**Who it is for**
- Workshops that cut steel sheet and still unload and sort the blanks by hand: heavy, sharp and dull work.
- We are a specialist robot maker and sell through system integrators, who install the robot, fit other tools to it and repair it on site.

**The product**
- A floor-standing six-axis robot arm with a gripper for flat steel blanks and a base to anchor to the shop floor. The control cabinet is a separate product.

**What it must do**
- Carry 50 kg, gripper included, with the load's centre up to 100 mm ahead of the tool face.
- Reach at least 1,950 mm from its vertical axis to the wrist centre.
- Serve stations all round it, with no dead sector, and turn a blank over in flight.
- Move its three main axes at 130°/s or more and its wrist axes at 220°/s or more.
- Return to a point within ±0.1 mm.
- Hold blanks 6 mm thick, 550 to 750 mm long, at least 150 mm wide and up to 10 kg. A power cut must not drop one.

**Limits**
- Floor space for the base: 1,100 x 1,100 mm.
- Whole unit: 850 kg at most, for a one-tonne fork-lift truck.
- Two shifts of handling cycles with pauses, at 5 to 40 °C, in metal dust and oil mist: IP54.
- If control fails, the three main axes must be held at the ends of their travel against full drive torque.

**What it must fit**
- Tools: ISO 9409-1-100-6-M8.
- Supply: 400 V three-phase servo cabinet, connected by plugs.

**Service**
- Motors and cables can be changed while the robot stays bolted down.

**Volume and cost**
- 300 a year.
- Works cost at most EUR 16,000 without the cabinet.

**Design reasoning**

**What 50 kg at full stretch asks of the shoulder**

I set the lengths first: 185 mm from the vertical axis J1 to the shoulder J2, 970 mm to the elbow J3, then 150 mm up and 1,020 mm forward to the wrist centre. Straightened out, that is 185 + 970 + √(150² + 1,020²) = 2,186 mm. The tool face lies 185 mm beyond the wrist centre.

The load's centre is then 2.286 m from J2, and 50 × 9.81 × 2.286 = 1,121 N·m. The links add an estimated 2,390 N·m, so J2 must hold about 3,510 N·m. With the forearm level, J3 carries 50 × 9.81 × 1.305 = 640 N·m of load and about 650 N·m of arm. J5 carries 140 N·m of load, and J4 the same when the wrist is bent sideways.

**No balancer, no parallel link**

A spring balancer could take half of J2's moment and leave 1,755 N·m. The next smaller motor gives 14.3 × 139 × 0.8 = 1,590 N·m, so the motor would not drop a size and the balancer would be pure extra cost. A parallel link would bring the J3 drive down to the shoulder and save J2 37 × 9.81 × 0.97 = 352 N·m. It adds a rod and more joints, and it limits how far the elbow folds. I leave both out and hang the lower arm on one side of the turret.

**Six drives from three motor sizes**

Bought cycloidal reducers have little play, and their own main bearings serve as the joints' bearings; J5 has a ball bearing as well, on its far side. I rate each axis at motor torque × ratio × 0.8, or at the reducer's rating if less, and the wrist axes a little lower still:

- J1: 3 kW, 120:1, 1,370 N·m.
- J2: 5.5 kW, 139:1, 3,700 N·m against 3,510 needed.
- J3: 3 kW, 137:1, 1,560 N·m against about 1,290.
- J4 and J5: 1 kW, 82:1, 206 N·m against 140 plus about 13 for the tilt body.
- J6: 1 kW, 57:1, 127 N·m, which holds 50 kg 250 mm off its axis.

J2's motor reaches 4,000 / 139 = 28.8 rpm, or 173°/s; I use 150. J1 and J3 run at 175°/s, J4 and J5 at 250, J6 at 355. The brake on J2 holds 50 × 139 = 6,950 N·m.

**Wrist motors behind the elbow**

Motors for J5 and J6 out at the wrist would add 7.2 × 9.81 × 1.02 = 72 N·m to both J2 and J3, and their cables would twist with J4. I put all three wrist motors in the elbow housing. J4 turns the forearm through a spur pair and a hollow reducer. A tube shaft for J5 and an inner shaft for J6 run through it to spiral mitre gears, and a 25 mm toothed belt in each cheek of the fork takes the drive forward. The price is six mitre gears, and a wrist whose axes the controller must uncouple.

The inner shaft is Ø19.05 on bearings about 550 mm apart. It whirls near 7,500 rpm; J6 at full speed needs 355 / 6 × 57 = 3,370. Both shafts end in sliding splines, which take up the forearm's length tolerance.

**Iron up to the elbow, aluminium beyond**

Pedestal, turret and lower arm are ductile iron. In the same section, aluminium would bend about 2.4 times as much. The lower arm is a cored box, 192 mm wide at its waist and 95 mm deep below its raised spine. Even J2's full peak of 9,300 N·m there gives about 34 MPa.

Elbow housing, forearm tube and wrist housing are A356, because each kilogram there loads J2, and out on the forearm J3 too. The tilt body goes back to iron: it holds a 120 mm steel bearing ring, and an aluminium bore would grow away from it when warm.

**Castings for 300 a year**

The cost limit rules out milling the large pieces from solid, and 300 a year does not repay steel dies. Eleven designs are sand castings, with draft on their walls and mostly 3 mm of stock where they are machined. Flat metal pieces are laser-cut, except the flame-cut floor plate. The spur gears are hobbed and hardened, and only bores and journals are ground. Their flanks stay unground, since we have no gear grinder.

That costs some accuracy. The J1 pair has 0.2 mm of play at a radius of 73.75 mm. Divided by 59 in the reducer, it becomes 0.11 mm at the tool face, 2.37 m out.

**A full circle, and still a stop**

A fixed stop has width, so it leaves a dead sector. Here a dog under the turret pushes a toggle over onto one of two buffers, and the turret stops half a degree past 180° either way. At 4,100 N·m the dog takes 4,100 / 0.213 = 19 kN. J2 and J3 have padded lugs.

**Thirteen cables through the middle**

Each motor has a power and an encoder cable; the thirteenth serves the tool. They rise through a 56 mm liner inside the J1 reducer. About a metre lies free between two grommets, so half a turn of J1 twists it by about 180° per metre. Nine cables go on up the arm in a conduit. The free loop bends as tightly as 7 cable diameters, so it needs cable rated for that.

Two hatches open the pedestal. The sockets' contact modules unclip and the grommets are split, so a ready-made harness can be drawn in with the robot standing.

**A gripper that holds without current**

Suction cups leak on cut-outs and let go when the vacuum fails. Eight permanent-electro magnets of 600 N need current only to release. With a 10 kg blank upright beside the fully stretched arm and J1 at full speed, it pulls along the magnets' faces with 10 × 3.05² × 2.19 = 204 N. Its weight adds 98 N at right angles, together about 226 N. With a friction of 0.2, magnets of 300 N would hold 480 N. Oil can halve that to 240 N, hardly above the pull, and a sharp blank could fly off. Those of 600 N hold the oily blank with 8 × 600 × 0.1 = 480 N. J2 and J3 swinging the stretched arm together at full speed would pull harder still: 10 × (2.62² × 0.97 + 5.67² × 1.03) = 398 N, before the blank's weight. With a blank on the gripper the controller must therefore keep the two together to 150°/s. That leaves 10 × 2.62² × (0.97 + 1.03) = 137 N, or 235 N with the weight in line. With the arm level, J1 can add its 204 N: √(341² + 98²) = 355 N, which 480 N still hold. But a power cut also shuts the brakes. J2's brake and the arm's weight together stop a rising arm with about 9,800 N·m. Against an estimated 400 kg·m² that is 24.5 rad/s², and the blank, 2 m out, drags across the arm with 10 × (24.5 × 2.0 − 9.81) = 392 N. With J1 turning too, the pull is √(341² + 392²) = 520 N. Dry sheet is held with 960 N, but an oily blank could slip. The magnets are 60 mm wide and weigh 7.6 kg together. They draw 8 × 11 / 24 = 3.7 A, so the tool line and its supply in the cabinet are laid out for 4 A.

**Build and repair order**

The pedestal is built up with the J1 reducer and turret, then bolted to the floor plate. J2 and the lower arm follow, then the elbow and wrist, each built on a bench. Harness, covers and gripper come last. The wrist motors leave through the rear cover with the forearm in place. The J3 motor's screws need a 350 mm driver.

The brakes sit in the motors, so the arm could fall as one comes out. With the tool off, it is first set down on its own stops. For J2's motor the lower arm lies level to the rear and the forearm stands upright. The links then press on J2's lug with at most 2,390 / 0.184 = 13 kN, a quarter of the 51 kN at peak torque; a pad that stays flattened is renewed. For the J3 and wrist motors the lower arm stands upright and the forearm hangs on J3's stop, with the tool flange straight down. If the failed motor can't bring the arm there, a sling from the fork-lift truck, which can lift the whole robot, takes its weight before the brake is opened or the motor unscrewed.

**Check against the brief**

- Payload: not yet shown. The links' masses are estimated, and a moment 8% above their 2,390 N·m would use up J2's reserve, so they have to be worked out from the model before release. J2 uses 95% of its rated torque at full stretch, so its motor must not hold the load there without pauses; the brake can.
- Reach: met, 2,186 mm.
- All-round service and turning a blank: met, J1 ±180°, J4 ±190°, J5 ±125°.
- Speeds: met by each axis alone, 150°/s at the slowest main axis and 250°/s at the slowest wrist axis. With a blank, J2 and J3 share 150°/s when they turn the same way, so they can't both do 130°/s at once. That stays open: the buyer must still say whether it is enough, or the magnets must grip harder.
- Repeatability: to be tested. Gear play at J1 alone could use half the band.
- Blanks: size met, since the magnets span 516 x 130 mm, inside the smallest blank. Power cut: met by calculation with dry sheet, since the magnets need current to let go and hold it with 960 N against 520 N. Not yet met with oily sheet: 480 N hold it against 355 N at steady speed, but not against 520 N while the brakes stop the arm. The magnets must grow to more than 520 / (8 × 0.1) = 650 N each, or a catch must hold the blank. Grip on oily sheet is to be tested, also while the brakes stop the arm.
- Base: met, 950 mm square, and 978 mm long over the plugs.
- Mass: met, an estimated 746 kg with floor plate, gripper and blank.
- Duty and temperature: to be tested. The closed elbow housing cannot shed the heat of its four motors at rated torque without end; their thermal protectors watch that. How warm it gets in a two-shift cycle at 40 °C is still to be calculated.
- IP54: to be tested.
- Holding at the ends of travel: not yet met when an axis arrives at full speed. The hold against drive torque is to be tested, with the arm's weight added to it at J2 and J3. On J2's lugs that makes (9,300 + 3,510) / 0.184 = 70 kN, and their bending under it must be worked out first. The pads of J2 and J3 are crushed at peak torque and serve once. No stop absorbs a full-speed impact at full stretch: J1 would bring an estimated 3.3 kJ to a buffer good for about 0.25 kJ. Controller limits and brakes must act first. Those limits can fail with the control, so the cabinet needs a separate safety monitor that cuts the drives in time. J1's brake, once shut, needs 3,300 / (20 × 120) = 1.4 rad from full speed, so J1 must slow down well before its ends, and J2 and J3 likewise. Whether a holding brake survives 3.3 kJ in one stop must still be checked. How far before each end the monitor must cut the drives has to be worked out for all three axes, and settled with the makers of the cabinet.
- Tool face and supply: met, with six M8 on a 100 mm circle, a 63 mm recess and an 8 mm pin hole, and 400 V three-phase motors fed through one plug, with a second for the encoders and magnets.
- Service: met. Harness and motors can be reached with the robot bolted down, and while a motor is out the arm rests on its stops or hangs in a sling.
- Cost: not costed, and still to be added up against the EUR 16,000. Sand castings, three motor sizes, unground gears and the missing balancer serve it.

Open points, none of them solved yet in the model that follows; all hold up its release:
- too much speed near the ends of travel
- oily blanks that can slip while the brakes stop the arm
- J2 and J3, which with a blank can't both do 130°/s at once
- the sums still owed for J2's reserve, its stop lugs, the elbow's heat and the cost

design.py (build123d, millimetres) builds the pieces and their assembly, and ends with product, the parts list, where each made piece names the folder of its shop programs. Its other words: bodies: what moves as one, the first standing still; joins: how the copies of a body hold; joints: a tree, each at 0 in the pose drawn; holds_by: the pair that keeps a setting, or hand, or load; stops: copies that meet at the end of a range; couples: gears, screws, belts and cables; followers: pushed along until they touch; cables: drawn only; order: each copy with the way it comes from, and how far; show: about six seconds of the product at work; stands: false if it is held, hung or bolted down; mounted: what a wall, door or bench holds; pushed: stays until it is moved on; yearly: how many are made in a year; spec: the ratings, loads, sizes and flows of such a product; drives: what moves each axis; tools: tool points with their payload; tolerances: datums, sizes and fits that matter, by piece. Part 1 of 5:

FILE: design.py
"""Six-axis handling robot, 50 kg payload, with a magnet gripper, on its floor plate.

In every link X runs forward along it and Y toward the side that carries the lower arm."""
import math
from collections import defaultdict, namedtuple
from functools import cache

from build123d import *


# ---------------------------------------------------------------- axes and pose
J2_OUT, J2_UP = 185, 552  # J2 ahead of J1 and above the foot
ARM = 970  # J2 to J3
ELBOW_UP = 150  # J3 to the forearm's axis
FOREARM = 1020  # along that axis to the wrist centre
NOSE = 185  # wrist centre to the tool face
SWING, LEAN, DROOP, GRIPPER_YAW = -25, 19.5, 30, -10  # J1; lower arm from upright; forearm from level; gripper on the floor plate

STOCK = 3  # machining allowance
DRAFT = math.tan(math.radians(1.2))
SLIP = 0.03  # play of a pilot, off its diameter
SEAT_PLAY = 0.02  # a seat over 100 is circle-milled to the middle of H7, with the cutter's offset set by gauge
PRESS = 0.02  # a pressed seat is this much under size
LEAD_IN = 0.8
SLOT_PLAY = 1  # of two dowels, the second enters a slot that leaves this much toward the first and away from it
# A reducer's output is centred by its pilot and clocked by a diamond pin. By its size: the width of its two lands, and how much they lie under size
DIAMONDS = {6: (1.2, 0.04), 8: (1.5, 0.04)}
GASKET_T, SQUEEZED = 1, 0.8
ZERO_PIN, ZERO_NOTCH = 6, 4  # at the zero of an axis a pin (J1 to J3) or a gauge blade (J4 to J6) enters both of its links
STOP_PAD = (36, 22, 8)  # buffers of the stops of J2 and J3

# ISO 4762 screws: pitch, clearance hole, head, counterbore
Metric = namedtuple("Metric", "pitch clear head sink")
METRIC = {3: Metric(0.5, 3.4, 5.5, 6.5), 4: Metric(0.7, 4.5, 7, 8), 5: Metric(0.8, 5.5, 8.5, 10), 6: Metric(1, 6.6, 10, 11), 8: Metric(1.25, 9, 13, 15),
          10: Metric(1.5, 11, 16, 17), 12: Metric(1.75, 13.5, 18, 20), 14: Metric(2, 15.5, 21, 24), 16: Metric(2, 17.5, 24, 26), 20: Metric(2.5, 22, 30, 36)}
NUTS = {6: (10, 5.2), 8: (13, 6.8), 16: (24, 14.8)}  # ISO 4032: across flats, height
PLUG_M, PLUG_PITCH, PLUG_SPOT = 14, 1.5, 20  # DIN 908 grease plugs; a 10 mm key passes their holes
PLUG_THREAD = 14.5  # its depth, where a drilled gallery goes on behind it
# DIN 6885 keys by shaft: width, height, depth in the shaft, depth in the hub; the tube shaft takes the low form
Key = namedtuple("Key", "w h shaft hub")
KEYS = {12: Key(4, 4, 2.5, 1.8), 19: Key(6, 6, 3.5, 2.8), 20: Key(6, 6, 3.5, 2.8), 24: Key(8, 7, 4, 3.3), 35: Key(10, 8, 5, 3.3), "tube": Key(6, 4, 2.5, 1.8)}
BEARINGS = {"6001": (12, 28, 8), "6204": (20, 47, 14), "6803": (17, 26, 5), "6807": (35, 47, 7), "6809": (45, 58, 7), "6819": (95, 120, 13)}
SEALS = {16: (26, 7), 25: (42, 7), 38: (47, 7), 45: (55, 7), 70: (85, 8), 95: (125, 12)}  # DIN 3760 lip seals by shaft: outside, width
# Circlips, DIN 471 on a 22 shaft and DIN 472 in a 28 bore: groove, its width, thickness, width of the ring, height and width of the lugs, the gap between them, plier holes
Circlip = namedtuple("Circlip", "groove slot t back lug wide gap hole")
CIRCLIPS = {22: Circlip(21, 1.3, 1.2, 2.8, 4.2, 4, 3.6, 2), 28: Circlip(29.4, 1.3, 1.2, 2.9, 4.8, 4, 5.4, 2)}


def polar(r, angle, centre=(0, 0)):
    return centre[0] + r * math.cos(math.radians(angle)), centre[1] + r * math.sin(math.radians(angle))


def circle_of(count, pcd, start=0, centre=(0, 0)):
    return [polar(pcd / 2, start + 360 * k / count, centre) for k in range(count)]


def three_groups(count, pcd, step, start=0, centre=(0, 0)):
    return [polar(pcd / 2, start + 120 * g + step * (k - (count - 1) / 2), centre) for g in range(3) for k in range(count)]


def corners(u, v, centre=(0, 0)):
    return [(centre[0] + a * u, centre[1] + b * v) for a, b in ((1, 1), (-1, 1), (-1, -1), (1, -1))]


def moved(points, centre, turn=0):
    return [polar(math.hypot(*p), math.degrees(math.atan2(p[1], p[0])) + turn, centre) for p in points]


def mirrored(half):
    """An outline from the half whose first coordinate is positive."""
    return half + [(-u, *rest) for u, *rest in half[::-1]]


# ---------------------------------------------------------------- motors and reducers
# AC servo motors with brake and absolute encoder: frame, length, flange, pilot, screw circle, shaft, key
Motor = namedtuple("Motor", "frame length flange pilot pcd screw shaft reach key end_screw grams name")
MOTOR_180 = Motor(180, 330, 18, 114.3, 200, 12, 35, 79, 56, 12, 28000, "AC servo motor 180 frame 5.5 kW 400 V 35 N m, 4000 rpm at most, 24 V brake 50 N m, absolute encoder, thermal protector")
MOTOR_130 = Motor(130, 330, 14, 110, 145, 8, 24, 58, 40, 8, 16000, "AC servo motor 130 frame 3 kW 400 V 14.3 N m, 4000 rpm at most, 24 V brake 20 N m, absolute encoder, thermal protector")
MOTOR_80 = Motor(80, 160, 8, 70, 90, 6, 19, 40, 25, 6, 3600, "AC servo motor 80 frame 1 kW 400 V 3.18 N m, 5000 rpm at most, 24 V brake 4 N m, absolute encoder, thermal protector")
SHOULDER = 4  # a motor shaft's shoulder stands this far out of its flange

# Cycloidal reducers with their own main bearings. From the output face inward: the case begins at nose, its flange lies from near to far.
# The input of J2 and J3 is a sun pinion that the motor's shaft carries. way: where grease passes through the output.
Reducer = namedtuple("Reducer", "flange pilot output length nose near far case_holes case_screw output_holes output_screw dowel bore ratio grams name way", defaults=(None,))
J1_GEAR = Reducer(310, 260, 224, 100, 12, 59, 83, circle_of(16, 286), 10, circle_of(12, 190, 15), 12, (95, 0), 104, 59, 38000, "hollow cycloidal reducer 310, 59 to 1, 1960 N m", (0, 72))
J2_GEAR = Reducer(304, 266, 236, 120, 24, 46, 71, circle_of(24, 286, 7.5), 10, three_groups(11, 208, 10), 10, (-85, 0), 56, 139, 44000, "cycloidal reducer 304, 139 to 1, 3724 N m", (40, 0))
J3_GEAR = Reducer(238, 198, 180, 94, 20, 29, 47, circle_of(16, 218, 11.25), 10, three_groups(7, 150, 14), 10, (-75, 0), 42, 137, 21000, "cycloidal reducer 238, 137 to 1, 1600 N m", (-40, 0))
J4_GEAR = Reducer(190, 156, 140, 72, 19, 29, 47, circle_of(12, 174, 15), 8, circle_of(12, 116, 15), 8, (58, 0), 76, 41, 8500,
                  "hollow cycloidal reducer 190, 41 to 1, 412 N m, main bearings for a tilting moment of 1660 N m, 3320 at a stop", (-48, 0))
J5_GEAR = Reducer(145, 116, 100, 62, 33, 50, 62, circle_of(12, 131, 15), 6, circle_of(6, 74, 30), 8, (37, 0), 30, 41, 4500, "cycloidal reducer 145, 41 to 1, 245 N m", (-37, 0))
J6_GEAR = Reducer(140, 108, 94, 62, 8, 15, 30, circle_of(12, 126, 15), 6, circle_of(6, 78, 15), 6, polar(39, 45), 30, 57, 3600, "cycloidal reducer 140, 57 to 1, 167 N m")
O_RING, RING_GROOVE = 3, (4, 2.5)  # cord of the ring on each reducer's pilot and on each cartridge; width and depth of its groove

# ---------------------------------------------------------------- floor plate and pedestal
PLATE, PLATE_T, PLATE_MID, PLATE_ROW = 950, 25.4, (-50, 0), 425  # more of it lies ahead of J1 than behind
PLATE_BEVEL = 1  # round its top edge
LEVELLERS = corners(PLATE_ROW, 285, PLATE_MID) + corners(285, PLATE_ROW, PLATE_MID)
ANCHORS = corners(PLATE_ROW, PLATE_ROW, PLATE_MID) + circle_of(4, 2 * PLATE_ROW, 0, PLATE_MID)
FOOT, FOOT_R, FOOT_T = 520, 95, 26
FOOT_BOLTS, FOOT_SEAT = corners(200, 200), FOOT_T - 0.5
FOOT_DOWELS = [(-110, 232), (110, -232)]
BARREL_R, BARREL_TOP, BARREL_WALL = 182, 255, 15
DECK_UNDER, DECK, DECK_FACED = 150, 175, 216  # the J1 reducer stands on the deck
BOX_END, BOX_W, BOX_STEP, BOX_LOW, BOX_TOP = 325, 260, 232, 142, 165  # connector box
BOX_CHEEK = (205, 76)  # at its sides the roof steps up sooner
BOX_MID, BOX_MOUTH = 84, (192, 116)  # height of the connectors; the opening behind their panel
BULKHEAD, BOX_FLOOR = 186, 12  # they part the dry box from the drained hollow under J1
WEEP = 8  # width of the groove that drains that hollow
BLOCK_END, BLOCK_W, BLOCK_TOP = -246, 200, 108
# Two covers open that hollow to a hand while the robot stays bolted down: the face that each lies on, its middle's height, and the sizes of plate, opening and screw pattern
Hatch = namedtuple("Hatch", "way face mid plate opening screws")
FRONT_HATCH = Hatch("-X", BLOCK_END + 5, 65, (176, 72), (140, 48), (160, 54))
SIDE_HATCH = Hatch("+Y", BARREL_R + 2, 87, (176, 116), (144, 88), (160, 100))
SIDE_BOSS_W, J1_OUTLET = 184, (0, (DECK_UNDER + DECK) / 2)  # the old grease of J1 leaves over the side hatch
# The stop of J1. A dog under the turret's rim lays a toggle on the post over onto a buffer, so the turret stops half a degree past 180 either way.
POST_FROM, POST_TO, POST_W, POST_TOP = 224, 252, 72, 250
STOP_T, TOGGLE_X, TOGGLE_Z, TOGGLE_SWING, STOP_OVERLAP = 19.05, 203.5, 199, 35, 14.5
TOGGLE_PIN, POST_BORE, TOGGLE_PIN_L = 22, 25, 53
DOG_CIRCLE, DOG_SCREW, DOG_DOWEL, DOG_TIP, DOG_HALF = 382, 6, 13, 223, 10  # its screws and dowels stand at these angles
SHEAR_PIN, SHEAR_PIN_L, SHEAR_PIN_OUT = 10, 28, 13  # hardened dowels take the blow off the dog's screws
BUFFER_D, BUFFER_H, BUFFER_PLATE, BUFFER_STUD, BUFFER_SEAT, BUFFERS = 40, 15, 2, 10, BOX_LOW - 3, [(208, 48), (208, -48)]
J1_ZERO, J1_ZERO_BOSS = (206, 30), 226  # radius and angle of the pin's hole in the pedestal, and the top of its boss
PANEL_W, PANEL_H, PANEL_T = 236, 152, 4.76
PANEL_SCREWS = corners(108, 67, (0, BOX_MID)) + [(0, BOX_MID + 67), (0, BOX_MID - 67)]
# Heavy rectangular connectors, which stand upright: length of the hood, of the cut-out, between the screws; place on the panel
Connector = namedtuple("Connector", "hood cut screws at")
POWER_PLUG, SIGNAL_PLUG = Connector(120, 112, 130, (55, BOX_MID)), Connector(93, 86, 103, (-55, BOX_MID))  # sizes 24 B and 16 B
EARTH_AT, EARTH_BOSS, EARTH_FACE = (0, 44), (78, 42), 296  # stud in the panel; screw in the pedestal
BATTERY_AT = (289, 0)
CASE_X, CASE_Y, CASE_H, CASE_WALL = 68, 136, 46, 2.5
CASE_SCREWS = [(0, 76), (0, -76)]
BOARD_X, BOARD_Y, BOARD_T, BOARD_UP = 56, 100, 1.6, 8
BOARD_HOLES, BOARD_PLUG, CELL_AT = corners(24, 46), (0, 42), (-10, 22)
CELL_PEGS = [(6, -2.75), (-6, -49.23)]  # of the AA holder, from its plus pin
BATTERY_WAY, BATTERY_WAY_D, BATTERY_LEADS = (0, 57), 12, (-1.25, 1.25)  # the battery leads go down here
SLEEVE_D, SLEEVE_TUBE, SLEEVE_BORE, SLEEVE_TRACK, SLEEVE_TOP = 70, 73.025, 60.325, 354, 374
LINER_BORE = 56
# The harness: each cable's diameter, its place in the two grommets of J1 and, if it goes on up the arm, in the conduit's grommet
Lead = namedtuple("Lead", "d in_j1 in_conduit", defaults=(None,))
HARNESS = {
    "J1 power": Lead(13, (10.5, -10.5)), "J1 encoder": Lead(7, (-20.5, -5)), "J2 power": Lead(14.5, (17, 3)), "J2 encoder": Lead(7, (-7.5, 4.5)),
    "J3 power": Lead(13, (3, 8), (-10.5, -4.5)), "J3 encoder": Lead(7, (-13, -2), (-12.5, 7.5)), "J4 power": Lead(10, (-15, 11), (5, 11)), "J4 encoder": Lead(7, (-21, 3), (-4.5, 13.5)),
    "J5 power": Lead(10, (-1, -16), (6, -11.5)), "J5 encoder": Lead(7, (-9, -9), (-3.5, -14)), "J6 power": Lead(10, (-0.5, -4), (3.5, -0.5)), "J6 encoder": Lead(7, (-17, -12.5), (-4.5, 5)),
    "tool line": Lead(6, (-10.5, -16.5), (14, 0)),
}
FOOT_GROMMET_TURN = -60  # at the conduit's foot the grommet is turned to meet the cables as they come
# One grommet grips the harness in the bulkhead, the other on a shelf over the sleeve; between them a metre of it lies free, to twist with J1
GROMMET_D, GROMMET_NECK, GROMMET_L, GROMMET_AT, GROMMET_TURN = 64, 60, 14, (10, 76), -22
CABLE_GRIP = 0.5  # every grommet's holes are this much under their cables
# In the bulkhead it is a stuffing box: a screwed plate squeezes the grommet's collar against a shoulder
BULKHEAD_T, GLAND_FACE, GLAND_D, GLAND_DEPTH, GLAND_SQUEEZE = 14, 208, 70, 14, 2
GLAND_W, GLAND_H, GLAND_SCREWS = 110, 78, [(47, 0), (-47, 0)]
# The free harness, from inside the sleeve to the bulkhead, is a chain of bends: radius, angle, and the side of its section that it bends to.
# The thick cables lie on the outside, so none is bent tighter than 7 diameters. Two of the bends end in a guide ring, on a rod of that length
LOOP_START, LOOP = (1, 5, 194), [(107, 47, 87), (92, 26, 164), (87, 66, 202), (88, 121, 207), (120, 95, 225), (380, 15, 26)]
LOOP_RODS, LOOP_RING, LOOP_BOSS = {2: 90, 4: 30}, 64, 42  # the ring's outside, and how high its boss stands
SHELF_Z, SHELF_W, SHELF_UP = 448, 80, 36

# ---------------------------------------------------------------- turret
RIM_R, RIM_UNDER, RIM_TOP = 212, DECK + J1_GEAR.far, 281
DRUM_R, DRUM_TOP, CHAMBER_TOP = 185, 333, 312
J1_MODULE, J1_TEETH, J1_PINION_TEETH = 2.5, 59, 29
J1_MOTOR_WAY, J1_MOTOR_FACE = 225, 368
J1_MOTOR_AT = polar(J1_MODULE * (J1_TEETH + J1_PINION_TEETH) / 2, J1_MOTOR_WAY)
J1_GEAR_AT, J1_GEAR_W, J1_HUB_HOLES = 280, 24, circle_of(6, 90)
SEAL_OD, SEAL_W = SEALS[SLEEVE_D]
J1_PLUGS, J1_PLUG_SEAT = [(75, -55), (-104, 28)], 334  # grease in and out
J2_AT = (J2_OUT, J2_UP)
SAIL_Y, SAIL_T = 125, 24  # the side plate that carries J2
SAIL_EDGE = [(J2_OUT, J2_UP + 153), (125, 704), (70, 692), (-2, 658), (-69, 603), (-115, 538), (-149, 467), (-165, 399), (-170, 320)]
SAIL_FRONT = [(125, 284), (171, 314), (228, 368), (275, 440)]
HUB_R, J2_MOTOR_FACE = 152, 35
WINDOW_X, WINDOW_W, WINDOW_TOP = -23, 126, 447
SAIL_HOLES = [(-7, 469), (-30, 469)]
LUG_R, LUG, LUG_TOP, LUG_WAYS = 183, 38, 172, (181, -69)  # J2 stops
J2_ZERO = (163, 35)  # radius and angle of the pin's hole in the arm
PAD_X, PAD_Y, PAD_Z = 70, 208, 270  # pads for lifting gear on the rim
BRACKET_Z, BRACKET_T, STAND_T = 340, 6.35, 4.76
BRACKET_SCREWS, STAND_SCREWS = [(-66, 62), (-36, 62)], [(32, -120), (62, -120)]
TURRET_CLAMP = (-84, 215)
STAND_X, STAND_Y, STAND_W, STAND_EYE = 47, -150, 70, 545  # holds the conduit's lower end

# ---------------------------------------------------------------- lower arm
ARM_IN, ARM_PARTING, ARM_OUT, ARM_WALL = 150, 198, 245, 12
SHOULDER_R, ELBOW_R = 150, 110
ARM_SIDE = [(160, 124), (250, 111), (350, 103), (470, 98), (590, 96), (700, 98), (810, 103)]  # half widths
J2_SEAT = SAIL_Y + 1
J2_FACE, J3_FACE = J2_SEAT + J2_GEAR.far, 197  # the reducers' output faces
J2_RELIEF, J3_RELIEF, HUB_FACE, HUB_RING = 176, 180, 230, (92, 118, 2)
SPINE_TOP, CLAMP_PAD, ARM_CLAMPS = 257, 268, (222, 818)
RECESS = [(38, 122, 0), (122, 113, 60), (186, 86, 22)]  # runs from the hub's dish up the arm, with a deeper pocket on each side
POCKET, POCKET_FLOOR = [(183, 34, 8), (183, 84, 20), (122, 110, 30), (66, 116, 4), (108, 72, 60), (124, 34, 8)], 208
CORE_WINDOWS = [(ARM_CLAMPS[0] + 4, 52, 50), (370, 110, 64), (520, 110, 64), (670, 110, 64), (778, 56, 50)]  # place, length, width
# Padded lugs on the arm's inner face: hub, direction, inner and outer radius, half the width at the inner one, slant of the flanks, root and tip
Lug = namedtuple("Lug", "hub way start end half slant root tip")
J2_LUG = Lug((0, 0), -11.5, 162, 206, 6.9, 12, J2_RELIEF, 150)  # meets the turret's lugs half a degree past the range
J3_LUG = Lug((ARM, 0), 180, 124, 160, 12, 0, J3_RELIEF, 151)  # meets the elbow's ears 1.5 degrees past the range
J3_ZERO = 142  # radius of the pin's hole, in this lug's tip
CONDUIT_D, CLAMP_H, CLAMP_PITCH = 42, 32, 60

# ---------------------------------------------------------------- elbow
ELBOW_W, ELBOW_TOP, ELBOW_UNDER, ELBOW_WALL = 276, 250, -15, 8
ELBOW_REAR, ELBOW_SPLIT, ELBOW_FRONT, RING_END, RING_R = -122, 78, 150, 175, 99
J3_SEAT, J3_MOTOR_FACE, CUP_SEAT = J3_FACE - J3_GEAR.far, 72, -141
COLLAR_FROM, BARREL_FLAT = 116, 106  # the barrel widens for the reducer, and is flat under the wrist motors
EAR_WAYS, EAR_TOP = (-8.5, 98.5), 175  # where the lower arm lies when it meets the stops of J3
CASE_UNDER = 76
CASE_BOLTS, CASE_DOWELS = [(s * y, z) for s in (1, -1) for y, z in ((88, 222), (98, 92))], [(45, 230), (-45, 230)]
CASE_BOSS, CASE_BOSS_FROM = 26, 42  # width and rear end of their bosses
TIE_TOP, TIE_BLEND = CASE_BOLTS[1][1] + CASE_BOSS / 2, 28  # a beam over the J3 motor ties the two lower bosses, and is blended into that motor's wall
REAR_SCALLOPS = [((s * y, z), 90 + s * (way - 90)) for s in (1, -1) for y, z, way in ((124, 40, 0), (124, 94, 0), (116, 208, 30), (42, 236, 90), (50, -1, -90))]  # a screw, and the way its seat opens
REAR_SCREWS = [p for p, _ in REAR_SCALLOPS]
REAR_END, REAR_CROWN, COVER_WALL = -156, -172, 6
CUP_R, CUP_END, CUP_FLANGE, CUP_SCREWS = 97, -278, 10, circle_of(6, 208)
CUP_FACED, CUP_STOCK = 198, 2  # outside this diameter the flange's back is cut, for the screws' heads
CONDUIT_IN, LINE_OUT, ROOF_SEAT = (10, 0), (34, -50), 248.5
FITTING_BORE, FITTING_SCREWS = 38, circle_of(4, 62, 45)
CONDUIT_HOLE = 48  # under each fitting; it passes the motors' plugs, and a grommet lines it
WRIST_MODULE, WRIST_TEETH, WRIST_PINION_TEETH, WRIST_GEAR_W = 2, 56, 28, 14
MOTOR_SPREAD = WRIST_MODULE * (WRIST_TEETH + WRIST_PINION_TEETH) / 2
WRIST_MOTORS = [(y, ELBOW_UP) for y in (MOTOR_SPREAD, 0, -MOTOR_SPREAD)]  # J4, J6, J5
MOTOR_WALL, J5_PLANE, J4_PLANE, PINION_L = 10, 90, 106, 46
J4_HUB_HOLES = circle_of(6, 64)
CASE_PLUGS = [(-114, ELBOW_UP), (114, ELBOW_UP)]  # grease in and out
SPACER_L = 62  # sets the J6 motor back behind its coupling

# ---------------------------------------------------------------- forearm
J4_FACE = RING_END + J4_GEAR.far
CONE_START, CONE_WEB, TUBE_START, TUBE_END = 205, 243, 275, 673
TUBE_D, TUBE_BORE, TUBE_PILOT = 144, 126, 134
REAR_FLANGE, FRONT_FLANGE = (178, 23), (185, 18)  # diameter, thickness
REAR_CIRCLE, FRONT_CIRCLE, TUBE_DOWEL = circle_of(12, 162, 15), circle_of(16, 162, 11.25), (81, 0)
GUIDES, GUIDE_UP = (287, 664), 155
J4_OUTLET, J4_OUTLET_SEAT = (0, (J4_FACE + CONE_WEB) / 2), -93.5  # the old grease of J4 leaves through the cone
JUNCTION_X, JUNCTION_Z, JUNCTION_SCREWS = 243, 88, [(-20, 0), (20, 0)]
# Both drive shafts end in splines that slide, which takes up the forearm's tolerances and its growth
SPLINE_MODULE, TUBE_SPLINE, INNER_SPLINE, SPLINE_L, RUN_OUT = 1, 33, 14, 30, 15
SHAFT_REAR, INNER_REAR, QUILL_END, J5_HUB_END = 213, 143, 170, 246
TUBE_SHAFT_D, TUBE_SHAFT_BORE, INNER_D = 38.1, 25.4, 19.05
WAVE_SPRING = 3  # its fitted height; it loads the two bearings of the J5 gear

# ---------------------------------------------------------------- wrist
CROSS = -214  # the bevel gears' axis, behind the wrist centre
CHEEK_R, CHEEK_IN, CHEEK_SEAT, CHEEK_OUT, CHEEK_ROOM, COVER_OUT = 93, 82, 100, 135, 78, 158
NECK = TUBE_END - FOREARM
COVER_SCREWS = [polar(85.5, a) for a in (-90, -45, 0, 45, 90)] + [polar(85.5, a, (CROSS, 0)) for a in (90, 135, 180, 225, 270)] + [(CROSS * k / 3, s * 85.5) for k in (1, 2) for s in (1, -1)]
# Bearing cartridges and bevel gears are measured from the point where the shafts cross
CARTRIDGE_D, CARTRIDGE_FLANGE, CARTRIDGE_NOSE, CARTRIDGE_END, CARTRIDGE_SCREWS = 95, 130, 66, 110, circle_of(4, 114, 45)
RIB_FROM, RIB_TO, CARTRIDGE_RING = 80, 96, 91  # the shoulder between a cartridge's two bearings, which holds its lip seal; the O-ring
TRUNNION_TIP, TRUNNION_BEARING = 50, 53  # the far cheek's cartridge reaches on into the tilt body, through a lip seal and a bearing
TRUNNION_SEAL = TRUNNION_BEARING + BEARINGS["6819"][2]
SHIM = 2  # behind a mitre gear, chosen to set its mesh
Mitre = namedtuple("Mitre", "module teeth face front back hub bore key")
TUBE_MITRE = Mitre(2.5, 36, 14, 38, 62, 54, 35, "tube")
LARGE_MITRE = Mitre(2.5, 36, 14, 38, 60, 50, 20, 20)
SMALL_MITRE = Mitre(2, 20, 8, 16, 31, 24, 12, 12)
TUBE_TIP = 28
TUBE_PITCH, TUBE_NUT_D, TUBE_NUT_L = 1.5, 52, 9  # lock nut KMK 7
SLEEVE_FROM, SLEEVE_TO = TUBE_MITRE.back + SHIM, RIB_FROM - BEARINGS["6807"][2]  # the lip seal's sleeve on the tube shaft
SLEEVE_RING, SLEEVE_RING_AT, SLEEVE_GROOVE = (32, 1.5), (SLEEVE_FROM + SLEEVE_TO) / 2, (2, 1.2)  # the O-ring under it; width and depth of its groove
PULLEY_TEETH, BELT_PITCH, BELT_W, PULLEY_END, BELT_MID = 34, 5, 25, 143, 128
IDLER_AT, IDLER_D, IDLER_THROW, IDLER_TURN, IDLER_L = (CROSS / 2, 41), 44, 10, -31, 40  # takes up 0 to 3.5 of the belt's length, 2 as drawn
J5_FACE, TILT_R, TILT_HALF, TILT_WALL, NOSE_R, NOSE_END = CHEEK_SEAT - J5_GEAR.near, 72, 79, 11, 70, 140
J6_FACE = NOSE_END + J6_GEAR.far
BARREL_PLUGS, TILT_PLUG, NOSE_PLUG = 83, (-18, 0), (85, 0)  # grease goes in and out on top of and under the wrist, behind the tilt body and on its nose
J5_OUTLET = (36, 0)  # the old grease of the J5 reducer leaves behind the tilt body
FORK_CLIP, NOSE_CLIP = (-150, -104), (120, 0)  # screws of the tool line's clips
# ISO 9409-1-100-6-M8
FLANGE_D, FLANGE_RECESS, FLANGE_HOLES, FLANGE_DOWEL = 125, 63, circle_of(6, 100), polar(50, 90)

# ---------------------------------------------------------------- gripper
ADAPTER_L = 24
GRIP_X, GRIP_Y, GRIP_T = 530, 130, 12.7
MAGNET_D, MAGNET_H = 60, 50
MAGNETS = [(x, y) for y in (-35, 35) for x in (-228, -82, 82, 228)]
DISTRIBUTOR_X, LEAD_HOLE = -125, (-178, 0)
SHEET, SHEET_T = [(-345, -80), (410, -80), (235, 75), (-245, 75)], 6.35


# ================================================================ features
WAYS = {"+X": (1, 0, 0), "-X": (-1, 0, 0), "+Y": (0, 1, 0), "-Y": (0, -1, 0), "+Z": (0, 0, 1), "-Z": (0, 0, -1)}


def point(way, level, at=(0, 0)):
    """A point on a face that looks along way; at holds the other two of x, y, z."""
    xyz = list(at)
    xyz.insert("XYZ".index(way[1]), level)
    return Vector(*xyz)


def plane(way, level=0, at=(0, 0)):
    return Plane(point(way, level, at), x_dir=(0, 1, 0) if way[1] == "X" else (1, 0, 0), z_dir=WAYS[way])


def spot(way, level=0, at=(0, 0)):
    return plane(way, level, at).location


def across(axis, level):
    """A sketch plane square to an axis, whose two directions are the other two of x, y, z."""
    return plane({"X": "+X", "Y": "-Y", "Z": "+Z"}[axis], level)


def polygon(points):
    """An outline through points; a third number rounds that corner."""
    with BuildSketch() as shape:
        Polygon(*[p[:2] for p in points], align=None)
        for p in points:
            if len(p) > 2 and p[2]:
                fillet(shape.vertices().sort_by_distance((*p[:2], 0))[0], p[2])
    face = shape.face()
    return face if face.normal_at().Z > 0 else -face


def oblong(u0, u1, v0, v1, r):
    return polygon([(u0, v0, r), (u1, v0, r), (u1, v1, r), (u0, v1, r)])


def rounded_box(u, v, r, centre=(0, 0)):
    return [(*p, r) for p in corners(u / 2, v / 2, centre)]


def disc(r, at=(0, 0)):
    return Face(Wire.make_circle(r, plane("+Z", 0, at)))


def chamfered(points):
    """A turned section (radius, length); a third number chamfers that corner."""
    out = []
    for before, p, after in zip(points[-1:] + points[:-1], points, points[1:] + points[:1]):
        if len(p) == 2:
            out.append(p)
        else:
            out += [tuple(round(a + (b - a) * p[2] / math.dist(p[:2], q[:2]), 4) for a, b in zip(p[:2], q[:2])) for q in (before, after)]
    return out


def spin(section, axis="Z", at=(0, 0), mode=Mode.ADD):
    """Revolves a section (radius, place along the axis)."""
    on = plane("+" + axis, 0, at)
    revolve(Plane(on.origin, x_dir=on.x_dir, z_dir=-on.y_dir) * polygon(section), Axis(on.origin, on.z_dir), mode=mode)


def prism(outline, axis, start, end, mode=Mode.ADD):
    extrude(across(axis, start) * outline, amount=end - start, dir=WAYS["+" + axis], mode=mode)


def rod(d, axis, start, end, at=(0, 0), mode=Mode.ADD):
    prism(disc(d / 2, at), axis, start, end, mode)


def tapered(outline, axis, levels, mode=Mode.ADD):
    """Lofts outline(inset) through levels (place along the axis, inset)."""
    loft([across(axis, level) * outline(inset) for level, inset in levels], ruled=True, mode=mode)


# Machined features. Each lies on a face that looks along way, and goes down from level, but Facing and Shoulder take off the stock above it.
Facing = namedtuple("Facing", "way level at size inner over", defaults=(0, STOCK + 1))  # size: a diameter, or (length, width)
Seat = namedtuple("Seat", "way level at d depth cored fit", defaults=(0, True))  # fit: with a lead-in (or that share of one), and bored to H7 up to 100
Tapped = namedtuple("Tapped", "way level points m depth through pitch", defaults=(False, None))  # coarse, unless a pitch is given
Drilled = namedtuple("Drilled", "way level points d depth")
Sunk = namedtuple("Sunk", "way level points d depth")  # a counterbore or spot face
Pointed = namedtuple("Pointed", "way level points d depth")  # blind, and ends in the point of a 118 degree drill
Reamed = namedtuple("Reamed", "way level points d depth")
Notch = namedtuple("Notch", "way level start end width depth")  # one pass of an end mill
DowelSlot = namedtuple("DowelSlot", Notch._fields)  # milled to its width, which is set by gauge
Shoulder = namedtuple("Shoulder", "way level at inner outer over")  # a flat ring, cut round something that stands; over: the stock on it
POINT = math.tan(math.radians(20))  # of a 140 degree drill


def tap_drill(m, pitch=None):
    return round(m - (pitch or METRIC[m].pitch) + 0.001, 1)


def drilled_depth(hole):
    return hole.depth + (2 if isinstance(hole, Reamed) else 2.5 * METRIC[hole.m].pitch)


def cutter_of(f):
    """The room that a feature takes out, about the z axis."""
    if isinstance(f, Facing):
        section = [(0, 0), (f.size / 2, 0), (f.size / 2, f.over), (0, f.over)]
    elif isinstance(f, Shoulder):
        section = [(f.inner / 2, 0), (f.outer / 2, 0), (f.outer / 2, f.over), (f.inner / 2, f.over)]
    elif isinstance(f, Seat):
        r, c = f.d / 2, LEAD_IN * f.fit
        section = [(0, -f.depth), (r, -f.depth), *([(r, -c)] if c else []), (r + c, 0), (0, 0)]
    elif isinstance(f, Tapped) and not f.through or isinstance(f, Reamed):
        r, core = (f.d / 2, f.d / 2 - 0.1) if isinstance(f, Reamed) else (f.m / 2, tap_drill(f.m) / 2)
        section = [(0, -drilled_depth(f) - core * POINT), (core, -drilled_depth(f)), (core, -f.depth), (r, -f.depth), (r, 0), (0, 0)]
    else:
        r = f.m / 2 if isinstance(f, Tapped) else f.d / 2
        section = [(0, -f.depth - 0.6 * r * isinstance(f, Pointed)), (r, -f.depth), (r, 0), (0, 0)]
    with BuildPart() as cutter:
        spin(section)
    return cutter.part


def dowel_seats(way, level, points, d, depth):
    """A reamed hole for the first of two dowels, and a slot in line with it for the second."""
    first, second = (Vector(p) for p in points)
    start, end = (tuple(second + (second - first).normalized() * s * SLOT_PLAY)[:2] for s in (-1, 1))
    return [Reamed(way, level, points[:1], d, depth), DowelSlot(way, level, start, end, d + SEAT_PLAY, depth)]


def machine(features):
    for f in features:
        if isinstance(f, Facing) and isinstance(f.size, tuple):
            extrude(plane(f.way, f.level, f.at) * oblong(-f.size[0] / 2, f.size[0] / 2, -f.size[1] / 2, f.size[1] / 2, 0), amount=f.over, mode=Mode.SUBTRACT)
            continue
        if isinstance(f, (Notch, DowelSlot)):
            a, b = point(f.way, f.level, f.start), point(f.way, f.level, f.end)
            extrude(Plane((a + b) / 2, x_dir=b - a, z_dir=WAYS[f.way]) * slot((b - a).length + f.width, f.width), amount=-f.depth, mode=Mode.SUBTRACT)
            continue
        cutter = cutter_of(f)
        with Locations(*[spot(f.way, f.level, p) for p in ([f.at] if isinstance(f, (Facing, Shoulder, Seat)) else f.points)]):
            add(cutter, mode=Mode.SUBTRACT)


def grease_port(way, skin, seat, points, wall):
    """A spot face from the cast skin down to seat, and a thread through the wall under it."""
    return [Sunk(way, skin, points, PLUG_SPOT, skin - seat), Tapped(way, seat, points, PLUG_M, wall, True, PLUG_PITCH)]


def grease_outlet(way, seat, at, end, d):
    """A plug's thread, and the gallery that goes on behind it to end."""
    return [Tapped(way, seat, [at], PLUG_M, PLUG_THREAD, False, PLUG_PITCH), Pointed(way, seat, [at], d, abs(end - seat))]


def motor_holes(motor, centre, turn=0):
    return circle_of(4, motor.pcd, 45 + turn, centre)


def hub_keyway(bore, start, end, key=None):
    key = KEYS[key or bore]
    prism(oblong(0, bore / 2 + key.hub, -key.w / 2, key.w / 2, 0), "Z", start, end, Mode.SUBTRACT)


def shaft_keyway(d, middle, length, key=None, tight=0):
    key = KEYS[key or d]
    extrude(Plane((d / 2 - key.shaft, 0, middle), x_dir=(0, 0, 1), z_dir=(1, 0, 0)) * slot(length, key.w - tight), amount=key.h, mode=Mode.SUBTRACT)


def circlip_groove(d, start):
    groove, width = CIRCLIPS[d][:2]
    clear = d if groove < d else 0
    spin([(groove / 2, start), (clear, start), (clear, start + width), (groove / 2, start + width)], mode=Mode.SUBTRACT)


def ring_groove(d, middle, size=RING_GROOVE):
    """Round a pilot or a shaft."""
    wide, deep = size
    spin(corners(deep, wide / 2, (d / 2, middle)), mode=Mode.SUBTRACT)


def slot(length, width, at=(0, 0)):
    with BuildSketch() as shape:
        with Locations(at):
            SlotOverall(length, width)
    return shape.face()


def half_tooth(module, teeth, r, backlash):
    """Half the angle that an involute tooth takes at radius r."""
    involute = lambda a: math.tan(a) - a
    base = module * teeth / 2 * math.cos(math.radians(20))
    return (math.pi / 2 - backlash / module) / teeth + involute(math.radians(20)) - involute(math.acos(min(base / r, 1)))


BACKLASH = 0.1  # flanks are hobbed and hardened but not ground, for want of a gear grinder


def gear_outline(module, teeth):
    """Involute teeth of 20 degrees, the first on the x axis."""
    pitch = module * teeth / 2
    root, radii = pitch - 1.25 * module, [pitch + module * k for k in (-0.85, -0.4, 0, 0.5, 1)]
    flank = [(r, math.degrees(half_tooth(module, teeth, r, BACKLASH))) for r in radii]
    foot = min(flank[0][1] + math.degrees(0.22 * module / root), 170 / teeth)
    edges = []
    for k in range(teeth):
        a = 360 * k / teeth
        up, down = [(*polar(r, a - w), 0) for r, w in flank], [(*polar(r, a + w), 0) for r, w in flank[::-1]]
        start, end, following = ((*polar(root, b), 0) for b in (a - foot, a + foot, a + 360 / teeth - foot))
        edges += [Edge.make_spline([start, *up]), Edge.make_three_point_arc(up[-1], (*polar(radii[-1], a), 0), down[0]), Edge.make_spline([*down, end]), Edge.make_line(end, following)]
    return Face(Wire(edges))


def cut_teeth(module, teeth, start, end):
    prism(disc(module * (teeth / 2 + 2)).cut(gear_outline(module, teeth)), "Z", start, end, Mode.SUBTRACT)


def spline_bore(teeth):
    """The corners of the broach for a splined hub."""
    radii = [SPLINE_MODULE * (teeth / 2 + k) for k in (-0.6, 0, 0.6, 1.2)]
    flank = [(r, math.degrees(half_tooth(SPLINE_MODULE, teeth, r, -0.03))) for r in radii]
    return [polar(r, 360 * k / teeth + s * w) for k in range(teeth) for s in (-1, 1) for r, w in flank[::-s]]


# ================================================================ castings
def hatch_screws(hatch):
    return corners(hatch.screws[0] / 2, hatch.screws[1] / 2, (0, hatch.mid))


def loop_bends():
    """For each bend of the free harness, the places of its section along it; z points toward the bulkhead."""
    place, bends = Pos(LOOP_START) * Rot(180, 0, 0), []
    for r, angle, side in LOOP:
        centre, steps = Rot(0, 0, side) * Pos(r, 0, 0), math.ceil(angle / 12)
        bends.append([place * centre * Rot(0, angle * (k + 1) / steps, 0) * centre.inverse() for k in range(steps)])
        place = bends[-1][-1]
    return bends


LOOP_BENDS = loop_bends()
LOOP_GUIDES = [Plane(LOOP_BENDS[k][-1]) for k in LOOP_RODS]


def pedestal_room():
    """The hollow under the deck, and beyond the bulkhead the connector box."""
    with BuildPart() as room:
        r, side, dry = BARREL_R - BARREL_WALL, BOX_W / 2 - 16, BULKHEAD + BULKHEAD_T
        spin([(0, -STOCK), (r + 4, -STOCK), (r - 2, DECK_UNDER - STOCK, 14), (SLEEVE_D / 2 - STOCK, DECK_UNDER - STOCK), (SLEEVE_D / 2 - STOCK, DECK + 6), (0, DECK + 6)])
        prism(oblong(110, BULKHEAD, -side, side, 12), "Z", -STOCK, BOX_LOW - 14)
        prism(oblong(dry, BOX_END - 16, -side, side, 12), "Z", BOX_FLOOR, BOX_LOW - 14)
        prism(oblong(POST_TO + 4, BOX_END - 16, -side, side, 12), "Z", BOX_MID, BOX_TOP - 16)
        prism(polygon(rounded_box(*BOX_MOUTH, 12, (0, BOX_MID))), "X", BOX_END - 20, BOX_END + 8)
        prism(oblong(EARTH_BOSS[0] - 11, EARTH_BOSS[0] + 11, 0, EARTH_BOSS[1] + 11, 8), "X", EARTH_FACE - 24, EARTH_FACE + 2, Mode.SUBTRACT)
        prism(oblong(BLOCK_END + 16, -120, -BLOCK_W / 2 + 16, BLOCK_W / 2 - 16, 12), "Z", -STOCK, BLOCK_TOP - 15)
        y, z = GROMMET_AT
        prism(oblong(y - GLAND_W / 2 - 4, y + GLAND_W / 2 + 4, z - GLAND_H / 2 - 6, BOX_LOW, 20), "X", dry - 1, GLAND_FACE - 2, Mode.SUBTRACT)
        for p in moved(GLAND_SCREWS, GROMMET_AT):
            rod(16, "X", dry, GLAND_FACE + 2, p, Mode.SUBTRACT)
        prism(oblong(-BUFFERS[0][1] - 14, BUFFERS[0][1] + 14, BOX_LOW - 24, BOX_LOW, 6), "X", dry - 1, BUFFERS[0][0] + 12, Mode.SUBTRACT)  # a rib under the buffers
        rod(GROMMET_NECK - 2 * STOCK, "X", BULKHEAD - 1, GLAND_FACE, GROMMET_AT)
        for hatch in (FRONT_HATCH, SIDE_HATCH):
            out = sum(WAYS[hatch.way])
            prism(polygon(rounded_box(*hatch.opening, 16, (0, hatch.mid))), hatch.way[1], hatch.face - 50 * out, hatch.face + 8 * out)
    return room.part


def cast_block(x0, x1, w, high, blend):
    with BuildPart() as block:
        tapered(lambda i: oblong(x0 + i, x1 - i, -w / 2 + i, w / 2 - i, 16 - i), "Z", [(-STOCK, 0), (high, high * DRAFT)])
        fillet(block.faces().sort_by(Axis.Z)[-1].edges(), blend)
    return block.part


@cache
def pedestal_body():
    with BuildPart() as body:
        tapered(lambda i: oblong(-FOOT / 2 + i, FOOT / 2 - i, -FOOT / 2 + i, FOOT / 2 - i, FOOT_R - i), "Z", [(-STOCK, 0), (FOOT_T - 3, 0.6), (FOOT_T, 3)])
        top = BARREL_R - 200 * DRAFT
        spin([(0, 10), (BARREL_R + 50, 10), (BARREL_R + 45, FOOT_T - 1), (BARREL_R, FOOT_T + 1, 36), (top + 1.7, DECK), (top + 0.7, DECK + 1), (top - 1, BARREL_TOP, 3), (top - BARREL_WALL, BARREL_TOP, 3), (top - BARREL_WALL - 2, DECK + 6, 6), (0, DECK + 6)])
        half = SIDE_BOSS_W / 2
        tapered(lambda i: oblong(-half - i, half + i, SIDE_HATCH.face - i, FOOT / 2, 0), "Z", [(FOOT_T, 0), (FOOT_T + 50, 1)], Mode.SUBTRACT)
        tapered(lambda i: oblong(i - half, half - i, 100, SIDE_HATCH.face + STOCK + 3 - i, 6 - i), "Z", [(FOOT_T - 1, 0), (DECK + 4, 3.3)])
        add(cast_block(BOX_STEP, BOX_END + STOCK + 3, BOX_W + 8, BOX_TOP + STOCK, 9))
        add(cast_block(100, BOX_STEP + 30, BOX_W + 4, BOX_LOW, 10))
        add(cast_block(BLOCK_END, -100, BLOCK_W, BLOCK_TOP, 6))
        for s in (1, -1):
            cheek = lambda i: polygon([(x, s * y, 9) for x, y in ((BOX_CHEEK[0] - 9 + 3 * i, BOX_CHEEK[1] + i), (BOX_STEP + 30 - i, BOX_CHEEK[1] + i), (BOX_STEP + 30 - i, BOX_W / 2 - 1.5 - i), (BOX_CHEEK[0] - 9 + 3 * i, BOX_W / 2 - 1.5 - i))])
            tapered(cheek, "Z", [(BOX_LOW - 12, 0), (BOX_TOP - 2, 1.5), (BOX_TOP + 2, 4.5)])
        tapered(lambda i: oblong(POST_FROM + i, POST_TO - i, i - POST_W / 2, POST_W / 2 - i, 11 - i), "Z", [(BOX_LOW - 5, 0), (POST_TOP - 3, 2.3), (POST_TOP, 5)])
        tapered(lambda i: oblong(BARREL_R - 10 + i, J1_ZERO[0] + 10 - i, i - 13, 13 - i, 8).rotate(Axis.Z, J1_ZERO[1]), "Z", [(BOX_LOW - 8, 0), (J1_ZERO_BOSS, 2)])
        for p in FOOT_BOLTS:
            spin([(0, FOOT_T - 5), (22, FOOT_T - 5), (20, FOOT_T + 2), (0, FOOT_T + 2)], at=p)  # stock for the bolts' seats
    return body.part


J1_DOWEL = J1_GEAR.dowel
DRAINS = Drilled("+Z", DECK + 6, circle_of(4, 290, 45), 8, DECK + 6 - DECK_UNDER + 8)  # they also take the fixture's screws
J1_SUMP = Notch("+Z", DECK, (0, J1_GEAR.bore / 2 - 7), J1_GEAR.way, 8, 4)  # leads the grease under the reducer's input to the outlet
J1_OUTLET_THREAD, J1_GALLERY = grease_outlet("+Y", SIDE_HATCH.face, J1_OUTLET, J1_GEAR.way[1] - 5, 12)
PEDESTAL_HOLES = [J1_GALLERY, Pointed("+Z", DECK, [J1_GEAR.way], 10, DECK - J1_OUTLET[1]), Tapped("+Z", BUFFER_SEAT, BUFFERS, 8, BUFFER_STUD + 2),
                  Tapped("-Z", DECK_UNDER - STOCK, [tuple(guide.origin)[:2] for guide in LOOP_GUIDES], 8, 17.5),
                  *[Tapped(hatch.way, hatch.face, hatch_screws(hatch), 5, 9) for hatch in (FRONT_HATCH, SIDE_HATCH)]]

PEDESTAL_CUTS = [
    Facing("-Z", 0, (35, 0), (FOOT + 80, FOOT + 4)),
    Facing("-Z", DECK_UNDER, (0, 0), DECK_FACED, 60, 6),
    Drilled("-Z", 0, FOOT_BOLTS, 22, FOOT_T + 2),
    *dowel_seats("-Z", 0, FOOT_DOWELS, 12, 14),
    Notch("-Z", 0, (BLOCK_END + 22, 0), (-FOOT / 2 - 6, 0), WEEP, 4),
    Facing("+Z", DECK + 5, (0, 0), 240, 60),
    Seat("+Z", DECK + 5, (0, 0), J1_GEAR.output + SEAT_PLAY, 5, 60),
    Seat("+Z", DECK, (0, 0), SLEEVE_D, DECK - DECK_UNDER, SLEEVE_D - 2 * STOCK),
    Drilled("+Z", DECK, J1_GEAR.output_holes, 13.5, DECK - DECK_UNDER),
    Reamed("+Z", DECK, [J1_DOWEL], 8, 13),
    J1_SUMP,
    Reamed("+Z", J1_ZERO_BOSS, [polar(*J1_ZERO)], ZERO_PIN, 10),
    Sunk("+Z", FOOT_T + 2, FOOT_BOLTS, 44, FOOT_T + 2 - FOOT_SEAT),
    Sunk("+Z", BOX_LOW, BUFFERS, BUFFER_D + 2, BOX_LOW - BUFFER_SEAT),
    Facing("+Z", BOX_TOP, (POST_TO + 42, 0), (83, BOX_W + 28)),
    Tapped("+Z", BOX_TOP, moved(CASE_SCREWS, BATTERY_AT), 4, 9),
    Tapped("+Z", BOX_TOP, moved(BOARD_HOLES, BATTERY_AT), 3, 8),
    Drilled("+Z", BOX_TOP, moved([BATTERY_WAY], BATTERY_AT), BATTERY_WAY_D, 16),
    Facing("+X", BOX_END, (0, 85), (BOX_W + 12, 180), 0, 7),
    Tapped("+X", BOX_END, PANEL_SCREWS, 5, 10),
    Seat("+X", GLAND_FACE - 2, GROMMET_AT, GLAND_D, GLAND_DEPTH - 2, GROMMET_NECK - 2 * STOCK),
    Seat("+X", GLAND_FACE - GLAND_DEPTH, GROMMET_AT, GROMMET_NECK, GLAND_FACE - GLAND_DEPTH - BULKHEAD, GROMMET_NECK - 2 * STOCK),
    Sunk("+X", GLAND_FACE + 2, moved(GLAND_SCREWS, GROMMET_AT), 20, 2),
    Tapped("+X", GLAND_FACE, moved(GLAND_SCREWS, GROMMET_AT), 6, 13),
    Sunk("+X", EARTH_FACE + 2, [EARTH_BOSS], 16, 2),
    Tapped("+X", EARTH_FACE, [EARTH_BOSS], 6, 14),
    Reamed("+X", POST_TO, [(0, TOGGLE_Z)], POST_BORE, POST_TO - POST_FROM),
    Facing("-X", FRONT_HATCH.face, (0, FOOT_T + 43), (BLOCK_W + 24, 84), 0, 5),
    Facing("+Y", SIDE_HATCH.face, (0, FOOT_T + 81), (SIDE_BOSS_W + 24, 160), 0, 7),
    J1_OUTLET_THREAD,
]


def make_pedestal():
    with BuildPart() as pedestal:
        add(pedestal_body())
        add(pedestal_room(), mode=Mode.SUBTRACT)
        machine([DRAINS, *PEDESTAL_CUTS, *PEDESTAL_HOLES])
    return pedestal.part


def sail_outline(inset):
    edge = [(x + inset * (J2_OUT - x) / 350, z - inset * (z - 320) / 385) for x, z in SAIL_EDGE]
    front = [(x - inset * 0.7, z + inset * 0.7) for x, z in SAIL_FRONT]
    with BuildSketch() as shape:
        with BuildLine():
            Spline(*edge)
            Polyline(edge[-1], (-100, 300), *front, J2_AT, edge[0])
        make_face()
    return shape.face()


@cache
def sail():
    """The side plate: flat at the hub, bent in toward the drum at the back."""
    with BuildPart() as plate:
        tapered(sail_outline, "Y", [(30, 0), (SAIL_Y + 1, 2.5)])
        plan = [(320, SAIL_Y), (-105, SAIL_Y, 130), (-184, 58), (-168, 40), (-96, SAIL_Y - SAIL_T, 106), (320, SAIL_Y - SAIL_T)]
        prism(polygon(plan), "Z", 270, 720, Mode.INTERSECT)
        window = lambda i: polygon([(WINDOW_X + s * (WINDOW_W / 2 - i), z, r - i) for s, z, r in ((-1, 300 + i, 10), (1, 300 + i, 10), (1, WINDOW_TOP - i, 58), (-1, WINDOW_TOP - i, 58))])
        tapered(window, "Y", [(80, 2), (SAIL_Y + 2, 0)], Mode.SUBTRACT)
    return plate.part


def turret_room():
    """The chamber of the J1 gears."""
    with BuildPart() as room:
        r = J1_GEAR.pilot / 2 - STOCK
        spin([(0, RIM_UNDER - STOCK), (r, RIM_UNDER - STOCK), (r, CHAMBER_TOP, 12), (35, CHAMBER_TOP), (35, J1_MOTOR_FACE + STOCK), (0, J1_MOTOR_FACE + STOCK)])
        spin([(0, J1_GEAR_AT - 4), (45, J1_GEAR_AT - 4, 3), (45, J1_MOTOR_FACE + STOCK), (0, J1_MOTOR_FACE + STOCK)], at=J1_MOTOR_AT)
    return room.part


@cache
def turret_body():
    with BuildPart() as body:
        under = RIM_UNDER - STOCK
        spin([(0, under), (RIM_R, under), (RIM_R, RIM_TOP, 3), (DRUM_R + 1, RIM_TOP + 5, 6), (DRUM_R - 2, DRUM_TOP, 7), (0, DRUM_TOP + 6)])
        add(sail())
        r, m = J2_GEAR.pilot / 2 - STOCK, MOTOR_180.pilot / 2 - STOCK
        spin([(m, J2_MOTOR_FACE - STOCK), (126, J2_MOTOR_FACE - STOCK), (HUB_R + 3, 62, 20), (HUB_R, SAIL_Y + STOCK), (r, SAIL_Y + STOCK), (r, 68, 8), (m, 68)], "Y", J2_AT)
        prism(polygon([(60, 300), (160, 300), (250, 425), (130, 425), (60, 470)]), "Y", 86, SAIL_Y - SAIL_T + 2)  # buttress
        prism(polygon([(104, 325), (104, 440), (50, 440), (-95, 330)]), "X", 108, 136)  # the rib from the hub across the drum
        for way in LUG_WAYS:
            block = lambda start, root, end, half: polygon(moved([(start, -root), (end, -half), (end, half), (start, root)], J2_AT, way))
            end = LUG_R + LUG / 2
            loft([across("Y", y) * block(HUB_R - 16, *sizes) for y, sizes in ((56, (42, HUB_R - 2, 36)), (90, (41, end + 2, LUG / 2 + 2)), (SAIL_Y - 2, (40, end + 1.3, LUG / 2 + 1.3)))], ruled=True)  # gusset
            tapered(lambda i: block(LUG_R - LUG / 2 + i, LUG / 2 - i, end - i, LUG / 2 - i), "Y", [(SAIL_Y - 8, -1), (LUG_TOP + STOCK, 0.4)])
        spin([(0, 69), (r, 69), (r + 1, SAIL_Y + 9), (0, SAIL_Y + 9)], "Y", J2_AT, Mode.SUBTRACT)
        prism(oblong(-68, 68, -68, 68, 24).rotate(Axis.Z, J1_MOTOR_WAY).translate((*J1_MOTOR_AT, 0)), "Z", DRUM_TOP - 10, J1_MOTOR_FACE + STOCK)
        rod(SEAL_OD + 17, "Z", DRUM_TOP - 10, J1_MOTOR_FACE + STOCK)
        for (x0, y), (x1, _) in (BRACKET_SCREWS, STAND_SCREWS):
            prism(oblong(x0 - 14, x1 + 14, y - 13, y + 13, 8), "Z", DRUM_TOP - 5, BRACKET_Z + STOCK)
        for x, s in corners(PAD_X, 1):
            tapered(lambda i: oblong(x - 19 + i, x + 19 - i, RIM_UNDER + 1 + i, RIM_TOP + 3 - i, 4), "Y", [(s * 160, 0), (s * (PAD_Y + STOCK), 1.2)])
    return body.part


J1_CASE_SCREWS = moved(J1_GEAR.case_holes[1:], (0, 0), J1_MOTOR_WAY)  # none under the pinion
J2_CASE_SCREWS = moved(J2_GEAR.case_holes, J2_AT)
RIM_HOLES = circle_of(4, 396, 45)  # for the fixture; they lie inside the circle of the zero pin
DOG_SCREWS, DOG_DOWELS = ([polar(DOG_CIRCLE / 2, s * angle) for s in (1, -1)] for angle in (DOG_SCREW, DOG_DOWEL))
TURRET_DOWEL_HOLES = Pointed("-Z", RIM_UNDER, DOG_DOWELS, SHEAR_PIN - PRESS, SHEAR_PIN_L - SHEAR_PIN_OUT + 2)  # drilled and reamed through the dog, which is screwed on for it
J2_MOTOR_SEAT = Seat("-Y", J2_MOTOR_FACE, J2_AT, MOTOR_180.pilot + SEAT_PLAY, 33, MOTOR_180.pilot - 2 * STOCK)
TURRET_CUTS = [
    Facing("-Z", RIM_UNDER, (0, 0), 2 * RIM_R + 12, J1_GEAR.pilot - 10),
    Seat("-Z", RIM_UNDER, (0, 0), J1_GEAR.pilot + SEAT_PLAY, 17, J1_GEAR.pilot - 2 * STOCK),
    Tapped("-Z", RIM_UNDER, J1_CASE_SCREWS, 10, 19),
    Tapped("-Z", RIM_UNDER, DOG_SCREWS, 10, 18.5),
    Drilled("-Z", RIM_UNDER, RIM_HOLES, 8, RIM_TOP + 5 - RIM_UNDER),
    Reamed("-Z", RIM_UNDER, [polar(J1_ZERO[0], J1_ZERO[1] - 180)], ZERO_PIN, RIM_TOP + 3 - RIM_UNDER),
    Facing("+Z", J1_MOTOR_FACE, J1_MOTOR_AT, 182, 80),
    Facing("+Z", J1_MOTOR_FACE, (0, 0), 104, 54),
    Seat("+Z", J1_MOTOR_FACE, J1_MOTOR_AT, MOTOR_130.pilot + SEAT_PLAY, 5, 90),
    Seat("+Z", J1_MOTOR_FACE, (0, 0), SEAL_OD, SEAL_W, 70),
    Seat("+Z", J1_MOTOR_FACE - SEAL_W, (0, 0), 76, J1_MOTOR_FACE - SEAL_W - CHAMBER_TOP, 70, False),
    Tapped("+Z", J1_MOTOR_FACE, motor_holes(MOTOR_130, J1_MOTOR_AT, J1_MOTOR_WAY), 8, 18),
    *[Facing("+Z", BRACKET_Z, ((x0 + x1) / 2, y), (60, 28)) for (x0, y), (x1, _) in (BRACKET_SCREWS, STAND_SCREWS)],
    Tapped("+Z", BRACKET_Z, BRACKET_SCREWS + STAND_SCREWS, 8, 18),
    *grease_port("+Z", J1_PLUG_SEAT + 3, J1_PLUG_SEAT, J1_PLUGS, J1_PLUG_SEAT - CHAMBER_TOP),
    Facing("+Y", J2_SEAT, J2_AT, 2 * HUB_R + 6, J2_GEAR.pilot - 10),
    Seat("+Y", J2_SEAT, J2_AT, J2_GEAR.pilot + SEAT_PLAY, 52, J2_GEAR.pilot - 2 * STOCK),
    Tapped("+Y", J2_SEAT, J2_CASE_SCREWS, 10, 23),
    *[Facing("+Y", LUG_TOP, polar(LUG_R, way, J2_AT), 60) for way in LUG_WAYS],
    Tapped("+Y", SAIL_Y, SAIL_HOLES, 8, SAIL_T, True),
    Reamed("+Y", SAIL_Y, [polar(J2_ZERO[0], 90 + J2_ZERO[1], J2_AT)], ZERO_PIN, SAIL_T + 1),
    Facing("-Y", J2_MOTOR_FACE, J2_AT, 258, 100),
    J2_MOTOR_SEAT,
    Tapped("-Y", J2_MOTOR_FACE, motor_holes(MOTOR_180, J2_AT), 12, 22),
    *[Facing(way, s * PAD_Y, (x, PAD_Z), 50) for way, s in (("+Y", 1), ("-Y", -1)) for x in (PAD_X, -PAD_X)],
    *[Tapped(way, s * PAD_Y, [(PAD_X, PAD_Z), (-PAD_X, PAD_Z)], 10, 18) for way, s in (("+Y", 1), ("-Y", -1))],
]


def make_turret():
    with BuildPart() as turret:
        add(turret_body())
        add(turret_room(), mode=Mode.SUBTRACT)
        machine([*TURRET_CUTS, TURRET_DOWEL_HOLES])
    return turret.part


def arm_outline(inset):
    lower, upper = polar(SHOULDER_R - inset, 80), polar(ELBOW_R - inset, 92, (ARM, 0))
    side = [lower, *[(x, w - inset) for x, w in ARM_SIDE], upper]
    with BuildSketch() as shape:
        with BuildLine():
            Spline(*side, tangents=[polar(1, -10), polar(1, 2)])
            ThreePointArc(upper, (ARM + ELBOW_R - inset, 0), (upper[0], -upper[1]))
            Spline(*[(x, -w) for x, w in side[::-1]], tangents=[polar(1, 178), polar(1, 190)])
            ThreePointArc((lower[0], -lower[1]), (inset - SHOULDER_R, 0), lower)
        make_face()
    return shape.face()


def arm_room():
    with BuildPart() as room:
        half = [(275, 94, 24), (450, 86, 400), (640, 84, 400), (746, 88, 24)]
        outline = lambda i: polygon([(x + i * (1 if x < 300 else -1 if x > 700 else 0), s * (w - i), r - i) for s, row in ((1, half), (-1, half[::-1])) for x, w, r in row])
        low, high = ARM_IN + ARM_WALL, ARM_OUT - ARM_WALL + 2
        tapered(outline, "Y", [(low, 7), (low + 6, 0.5), (ARM_PARTING, 0), (high - 9, 1), (high, 10)])
        tapered(lambda i: oblong(198 + i, 808 - i, i - 78, 78 - i, 22 - i), "Y", [(J2_RELIEF + 14, 5), (J2_RELIEF + 19, 0), (high - 6, 1), (high - 1, 6)])
        for x, length, width in CORE_WINDOWS:
            tapered(lambda i: slot(length - i, width - i, (x, 0)), "Y", [(ARM_IN, 2), (J2_RELIEF + 16, 0)])
    return room.part


def stop_corner(lug, r, side, y):
    """A point on a flank of a stop lug, which is a drafted wedge."""
    half = lug.half + (r - lug.start) * math.tan(math.radians(lug.slant)) + ((lug.root + lug.tip) / 2 - y) * -DRAFT
    return moved([(r, side * half)], lug.hub, lug.way)[0]
